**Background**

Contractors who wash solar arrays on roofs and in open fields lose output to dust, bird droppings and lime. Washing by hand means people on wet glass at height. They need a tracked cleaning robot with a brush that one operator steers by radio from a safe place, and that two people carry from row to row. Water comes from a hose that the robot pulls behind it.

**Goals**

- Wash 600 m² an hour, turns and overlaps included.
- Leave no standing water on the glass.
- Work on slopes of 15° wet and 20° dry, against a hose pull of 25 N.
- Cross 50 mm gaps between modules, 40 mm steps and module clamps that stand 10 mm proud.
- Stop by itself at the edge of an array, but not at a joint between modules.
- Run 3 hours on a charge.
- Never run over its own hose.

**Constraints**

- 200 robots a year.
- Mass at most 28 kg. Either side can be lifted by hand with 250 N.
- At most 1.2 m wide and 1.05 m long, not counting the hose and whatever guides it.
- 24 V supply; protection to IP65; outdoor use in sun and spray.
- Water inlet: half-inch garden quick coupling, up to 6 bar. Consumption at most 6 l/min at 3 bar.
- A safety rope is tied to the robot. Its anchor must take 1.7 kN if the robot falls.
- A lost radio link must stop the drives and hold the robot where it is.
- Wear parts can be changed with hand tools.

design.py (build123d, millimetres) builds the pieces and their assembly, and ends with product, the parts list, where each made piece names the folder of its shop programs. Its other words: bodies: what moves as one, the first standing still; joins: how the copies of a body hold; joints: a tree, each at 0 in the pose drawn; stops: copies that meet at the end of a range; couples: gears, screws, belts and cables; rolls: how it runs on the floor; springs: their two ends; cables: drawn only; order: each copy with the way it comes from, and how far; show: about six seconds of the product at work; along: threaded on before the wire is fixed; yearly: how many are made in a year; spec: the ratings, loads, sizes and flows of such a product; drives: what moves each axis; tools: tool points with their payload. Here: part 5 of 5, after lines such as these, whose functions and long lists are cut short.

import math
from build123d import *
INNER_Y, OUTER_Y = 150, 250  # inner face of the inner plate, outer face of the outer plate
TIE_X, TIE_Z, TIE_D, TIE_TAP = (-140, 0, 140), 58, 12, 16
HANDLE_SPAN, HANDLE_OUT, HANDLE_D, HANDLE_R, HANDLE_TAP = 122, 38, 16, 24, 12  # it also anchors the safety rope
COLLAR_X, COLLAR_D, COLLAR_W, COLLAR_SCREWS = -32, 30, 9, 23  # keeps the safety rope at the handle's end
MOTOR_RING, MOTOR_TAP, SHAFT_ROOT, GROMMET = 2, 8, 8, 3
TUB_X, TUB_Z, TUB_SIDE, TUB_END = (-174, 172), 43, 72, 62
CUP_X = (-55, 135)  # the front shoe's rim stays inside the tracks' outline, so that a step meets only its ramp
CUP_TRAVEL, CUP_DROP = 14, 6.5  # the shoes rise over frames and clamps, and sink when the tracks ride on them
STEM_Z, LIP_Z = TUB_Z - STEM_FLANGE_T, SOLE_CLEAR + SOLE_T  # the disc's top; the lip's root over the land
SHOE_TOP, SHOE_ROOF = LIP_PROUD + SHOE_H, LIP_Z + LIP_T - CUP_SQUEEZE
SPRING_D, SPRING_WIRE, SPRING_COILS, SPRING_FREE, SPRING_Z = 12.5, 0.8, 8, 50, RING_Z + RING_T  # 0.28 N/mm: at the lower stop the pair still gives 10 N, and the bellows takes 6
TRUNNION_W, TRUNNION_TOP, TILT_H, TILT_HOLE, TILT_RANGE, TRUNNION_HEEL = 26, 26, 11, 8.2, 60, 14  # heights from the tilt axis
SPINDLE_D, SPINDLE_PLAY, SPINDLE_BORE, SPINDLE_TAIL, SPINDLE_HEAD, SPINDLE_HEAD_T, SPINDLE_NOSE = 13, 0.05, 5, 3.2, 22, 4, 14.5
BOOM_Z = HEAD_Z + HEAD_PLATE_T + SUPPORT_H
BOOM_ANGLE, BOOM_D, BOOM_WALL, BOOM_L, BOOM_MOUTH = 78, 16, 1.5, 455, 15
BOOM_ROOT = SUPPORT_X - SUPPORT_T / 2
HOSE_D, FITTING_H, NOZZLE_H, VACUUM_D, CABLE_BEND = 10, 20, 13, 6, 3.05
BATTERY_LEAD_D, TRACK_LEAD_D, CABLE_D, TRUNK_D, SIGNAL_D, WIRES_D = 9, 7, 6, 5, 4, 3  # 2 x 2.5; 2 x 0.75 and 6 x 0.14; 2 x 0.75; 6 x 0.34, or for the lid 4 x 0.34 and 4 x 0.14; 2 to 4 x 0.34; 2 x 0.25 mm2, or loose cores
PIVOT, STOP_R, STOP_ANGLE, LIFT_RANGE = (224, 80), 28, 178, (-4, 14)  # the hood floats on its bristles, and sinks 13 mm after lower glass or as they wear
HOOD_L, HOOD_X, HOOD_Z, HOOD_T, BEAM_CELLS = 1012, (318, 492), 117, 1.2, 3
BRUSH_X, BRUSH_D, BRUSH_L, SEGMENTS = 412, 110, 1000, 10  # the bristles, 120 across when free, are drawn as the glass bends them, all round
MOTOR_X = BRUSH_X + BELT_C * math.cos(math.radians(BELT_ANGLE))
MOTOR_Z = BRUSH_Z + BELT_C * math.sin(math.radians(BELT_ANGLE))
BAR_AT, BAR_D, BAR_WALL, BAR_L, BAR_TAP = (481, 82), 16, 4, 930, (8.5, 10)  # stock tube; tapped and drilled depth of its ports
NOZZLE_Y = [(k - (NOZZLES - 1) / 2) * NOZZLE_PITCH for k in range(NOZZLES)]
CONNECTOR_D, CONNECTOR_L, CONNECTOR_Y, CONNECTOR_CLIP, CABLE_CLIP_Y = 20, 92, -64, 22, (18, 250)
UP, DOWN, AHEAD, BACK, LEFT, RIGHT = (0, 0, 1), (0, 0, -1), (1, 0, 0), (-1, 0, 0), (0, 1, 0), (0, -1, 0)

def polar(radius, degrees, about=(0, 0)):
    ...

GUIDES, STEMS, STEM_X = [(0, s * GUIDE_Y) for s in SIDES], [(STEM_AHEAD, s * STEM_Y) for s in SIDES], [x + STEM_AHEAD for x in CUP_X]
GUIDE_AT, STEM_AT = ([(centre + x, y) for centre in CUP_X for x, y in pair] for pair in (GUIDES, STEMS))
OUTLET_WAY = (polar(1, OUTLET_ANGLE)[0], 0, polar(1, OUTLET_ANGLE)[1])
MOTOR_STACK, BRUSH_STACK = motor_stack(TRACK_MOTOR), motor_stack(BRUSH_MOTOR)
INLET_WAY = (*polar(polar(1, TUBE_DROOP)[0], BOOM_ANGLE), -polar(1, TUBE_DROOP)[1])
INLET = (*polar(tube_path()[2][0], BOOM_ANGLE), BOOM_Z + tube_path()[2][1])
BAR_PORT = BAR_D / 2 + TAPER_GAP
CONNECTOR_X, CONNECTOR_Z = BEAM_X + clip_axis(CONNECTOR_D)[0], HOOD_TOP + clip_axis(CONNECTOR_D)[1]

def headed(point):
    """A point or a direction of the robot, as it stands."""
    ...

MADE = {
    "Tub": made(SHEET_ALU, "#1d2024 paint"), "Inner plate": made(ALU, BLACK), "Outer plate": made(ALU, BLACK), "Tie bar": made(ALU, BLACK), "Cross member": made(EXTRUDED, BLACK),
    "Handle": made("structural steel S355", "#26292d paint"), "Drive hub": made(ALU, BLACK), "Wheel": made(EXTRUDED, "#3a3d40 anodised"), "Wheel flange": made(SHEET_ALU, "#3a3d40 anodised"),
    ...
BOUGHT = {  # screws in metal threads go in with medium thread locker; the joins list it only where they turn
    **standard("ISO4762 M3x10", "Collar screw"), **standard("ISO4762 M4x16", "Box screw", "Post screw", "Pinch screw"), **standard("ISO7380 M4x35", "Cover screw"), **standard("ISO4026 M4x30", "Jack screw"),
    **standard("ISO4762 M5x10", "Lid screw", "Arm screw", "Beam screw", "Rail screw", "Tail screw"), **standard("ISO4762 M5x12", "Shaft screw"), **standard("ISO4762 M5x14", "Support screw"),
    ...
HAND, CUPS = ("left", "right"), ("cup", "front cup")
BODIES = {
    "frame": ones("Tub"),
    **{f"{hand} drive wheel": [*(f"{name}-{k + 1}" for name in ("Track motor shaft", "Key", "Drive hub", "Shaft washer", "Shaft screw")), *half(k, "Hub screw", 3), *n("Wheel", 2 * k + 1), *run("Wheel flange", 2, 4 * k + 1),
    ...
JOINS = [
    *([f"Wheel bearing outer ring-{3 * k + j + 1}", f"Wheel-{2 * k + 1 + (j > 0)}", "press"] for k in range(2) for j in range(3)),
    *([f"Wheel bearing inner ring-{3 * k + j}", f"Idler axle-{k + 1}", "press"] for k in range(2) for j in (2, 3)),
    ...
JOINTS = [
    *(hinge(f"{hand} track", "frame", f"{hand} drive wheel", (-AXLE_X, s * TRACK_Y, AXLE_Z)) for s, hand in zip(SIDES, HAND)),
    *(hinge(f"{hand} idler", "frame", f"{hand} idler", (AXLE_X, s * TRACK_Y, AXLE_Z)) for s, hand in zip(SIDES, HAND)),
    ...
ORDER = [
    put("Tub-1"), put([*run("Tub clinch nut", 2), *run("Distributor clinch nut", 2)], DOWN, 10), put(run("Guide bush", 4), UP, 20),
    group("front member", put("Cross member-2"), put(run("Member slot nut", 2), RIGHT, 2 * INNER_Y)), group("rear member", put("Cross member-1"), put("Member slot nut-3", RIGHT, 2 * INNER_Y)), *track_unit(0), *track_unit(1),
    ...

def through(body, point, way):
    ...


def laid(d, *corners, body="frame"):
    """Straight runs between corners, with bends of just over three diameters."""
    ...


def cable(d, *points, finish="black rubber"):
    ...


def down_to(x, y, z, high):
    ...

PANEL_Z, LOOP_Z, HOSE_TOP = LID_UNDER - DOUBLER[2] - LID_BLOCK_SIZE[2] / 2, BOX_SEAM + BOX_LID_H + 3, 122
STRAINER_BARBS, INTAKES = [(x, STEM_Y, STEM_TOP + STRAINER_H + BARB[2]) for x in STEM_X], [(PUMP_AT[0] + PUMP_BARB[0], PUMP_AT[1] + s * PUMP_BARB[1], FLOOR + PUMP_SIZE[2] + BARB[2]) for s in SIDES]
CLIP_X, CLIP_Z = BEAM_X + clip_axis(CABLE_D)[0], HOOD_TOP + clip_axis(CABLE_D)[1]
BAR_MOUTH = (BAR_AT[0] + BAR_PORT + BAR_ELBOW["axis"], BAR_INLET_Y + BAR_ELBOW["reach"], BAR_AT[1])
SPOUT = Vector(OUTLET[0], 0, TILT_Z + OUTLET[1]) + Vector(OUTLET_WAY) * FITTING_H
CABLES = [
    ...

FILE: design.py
    cable(CABLE_D, *laid(CABLE_D, (CONNECTOR_X, CONNECTOR_Y + CONNECTOR_L / 2, CONNECTOR_Z), (CONNECTOR_X, -12, CONNECTOR_Z), (CLIP_X, 7, CLIP_Z), (CLIP_X, 275, CLIP_Z), (MOTOR_X, 345, MOTOR_Z),
                         (MOTOR_X, HOOD_L / 2 - BRUSH_STACK[4] - GROMMET, MOTOR_Z), body="hood")),
    cable(HOSE_D, through("post", SPOUT, OUTLET_WAY), through("hood", (170, 0, 243), AHEAD), through("hood", (350, 8, 201), (100, 3, -36)),
          *laid(HOSE_D, (440, 10, 164), (516, 4, 128), (BAR_MOUTH[0], -30, BAR_MOUTH[2]), BAR_MOUTH, body="hood"), finish="white plastic"),
    *(cable(VACUUM_D, *laid(VACUUM_D, *down_to(*start, HOSE_TOP)[::-1], *[(x, -104, HOSE_TOP) for x in round_battery], *down_to(*end, HOSE_TOP)), finish="black plastic")
      for start, round_battery, end in zip(STRAINER_BARBS, ((), (STEM_X[1], 20)), INTAKES)),
]

product = {
    "name": "Tracked solar panel cleaning robot",
    "yearly": 200,
    "pieces": {**{name: {"folder": name.lower().replace(" ", "_"), **piece} for name, piece in MADE.items()}, **BOUGHT},
    "bodies": BODIES,
    "joins": JOINS,
    "joints": JOINTS,
    "stops": [
        *({"joint": "brush lift", "at": end, "between": ["Brush arm-1", "Pivot sleeve-2"]} for end in LIFT_RANGE),
        *({"joint": "boom tilt", "at": end, "between": ["Trunnion-1", "Post foot-1"]} for end in (0, TILT_RANGE)),
        *({"joint": cup, "at": end, "between": [f"{name}-{2 * k + 1}", f"Guide bush-{2 * k + 1}"]} for k, cup in enumerate(CUPS) for end, name in ((-CUP_DROP, "Guide washer"), (CUP_TRAVEL, "Cup guide"))),
    ],
    "couples": [
        *({"follows": f"{hand} idler", "drive": f"{hand} track", "between": [f"Wheel-{2 * k + 2}", f"Wheel-{2 * k + 1}"], "belt": f"Track-{k + 1}"} for k, hand in enumerate(HAND)),
        # the smooth rollers run on the tips of the track's teeth
        *({"follows": f"roller {k + 1}", "drive": f"{HAND[k // 3]} track", "between": [f"Road roller-{k + 1}", f"Wheel-{k // 3 * 2 + 1}"], "belt": f"Track-{k // 3 + 1}"} for k in range(6)),
        {"follows": "brush motor", "drive": "brush", "between": ["Pulley-2", "Pulley-1"], "belt": "Brush belt-1"},
    ],
    "drives": [
        *({"joint": f"{hand} track", "by": [f"Track gearbox-{k + 1}", f"Track motor shaft-{k + 1}"], "rated": 7, "peak": 14, "speed": 300, "brake": True} for k, hand in enumerate(HAND)),
        {"joint": "brush", "by": ["Brush gearbox-1", "Brush motor shaft-1"], "rated": 2, "peak": 4, "speed": 1800, "brake": False},
    ],
    "tools": [{"on": "Brush core-1", "at": headed((BRUSH_X, 0, 0)), "payload_kg": 0}],
    "rolls": {"along": headed(AHEAD), "wheels": [[f"{hand} track", f"Wheel-{2 * k + 1}"] for k, hand in enumerate(HAND)]},  # the wheels lay the tracks, which stand still on the glass
    "springs": [
        *({"copy": f"Cup spring-{k + 1}", "from": [CUPS[k // 2], headed((x, y, SPRING_Z))], "to": ["frame", headed((x, y, TUB_Z))]} for k, (x, y) in enumerate(GUIDE_AT)),
        *({"copy": f"Suction cup-{k + 1}", "from": [CUPS[k], headed((x, 0, SHOE_TOP))], "to": ["frame", headed((x, 0, STEM_Z))]} for k, x in enumerate(CUP_X)),  # the bellows fold between shoe and tub
    ],
    "cables": CABLES,
    "order": ORDER,
    "show": [
        {"move": {"roll": 140, "brush": 900, "boom swivel": 20, "brush lift": 12}, "seconds": 0.6, "steady": True},
        {"move": {"roll": 440, "brush": 3000, "boom swivel": 70, "brush lift": 0, "front cup": 10}, "seconds": 1.2, "steady": True},
        {"move": {"roll": 630, "brush": 4400, "boom swivel": 90, "front cup": 0, "cup": 10}, "seconds": 0.8, "steady": True},
        {"move": {"roll": 720, "brush": 5100, "boom swivel": 100, "cup": 0}, "seconds": 0.4, "steady": True},
        {"move": {"roll": 520, "brush": 8600, "boom swivel": -70}, "seconds": 2, "steady": True},
        {"move": {"boom tilt": 35}, "seconds": 0.6}, {"move": {"boom tilt": 0, "boom swivel": 0}, "seconds": 0.6},
    ],
    "spec": {
        # the mean draw in washing is under the motors' ratings: brush 41 W, tracks 22, brakes 10, pump 16, sensors, lamp and board 7
        "grams": 26000, "volts": 24, "watts": 96, "ip": 65, "run_hours": 3, "mates": [["Inlet fitting-1", "G3/4"]],
        # carried by one handle; caught by the safety rope after a fall of 1 m; the supply hose drags at the end of the boom's rigid tube; mains water
        "loads": [{"on": "Handle-2", "newtons": 250, "way": list(UP)}, {"on": "Handle-2", "newtons": 1700, "way": headed(RIGHT), "at": headed((COLLAR_X - COLLAR_W, -OUTER_Y - HANDLE_OUT, TIE_Z))},
                  {"on": "Boom-1", "newtons": 25, "way": list(DOWN), "at": headed((*polar(BOOM_ROOT + BOOM_L, BOOM_ANGLE), BOOM_Z))}, {"in": "Spray bar-1", "bar": 6}],
        "flows": [
            {"of": "water", "bar": 6, "in": headed(Vector(INLET) + Vector(INLET_WAY) * 40), "out": headed(SPOUT - Vector(OUTLET_WAY) * 3), "bore": SPINDLE_BORE - 1},
            {"of": "water", "bar": 6, "in": headed(Vector(BAR_MOUTH) - Vector(LEFT) * 3), "out": headed((BAR_AT[0], NOZZLE_Y[0], BAR_AT[1] - BAR_PORT - NOZZLE_H + 5)), "bore": 4},
        ],
    },
}
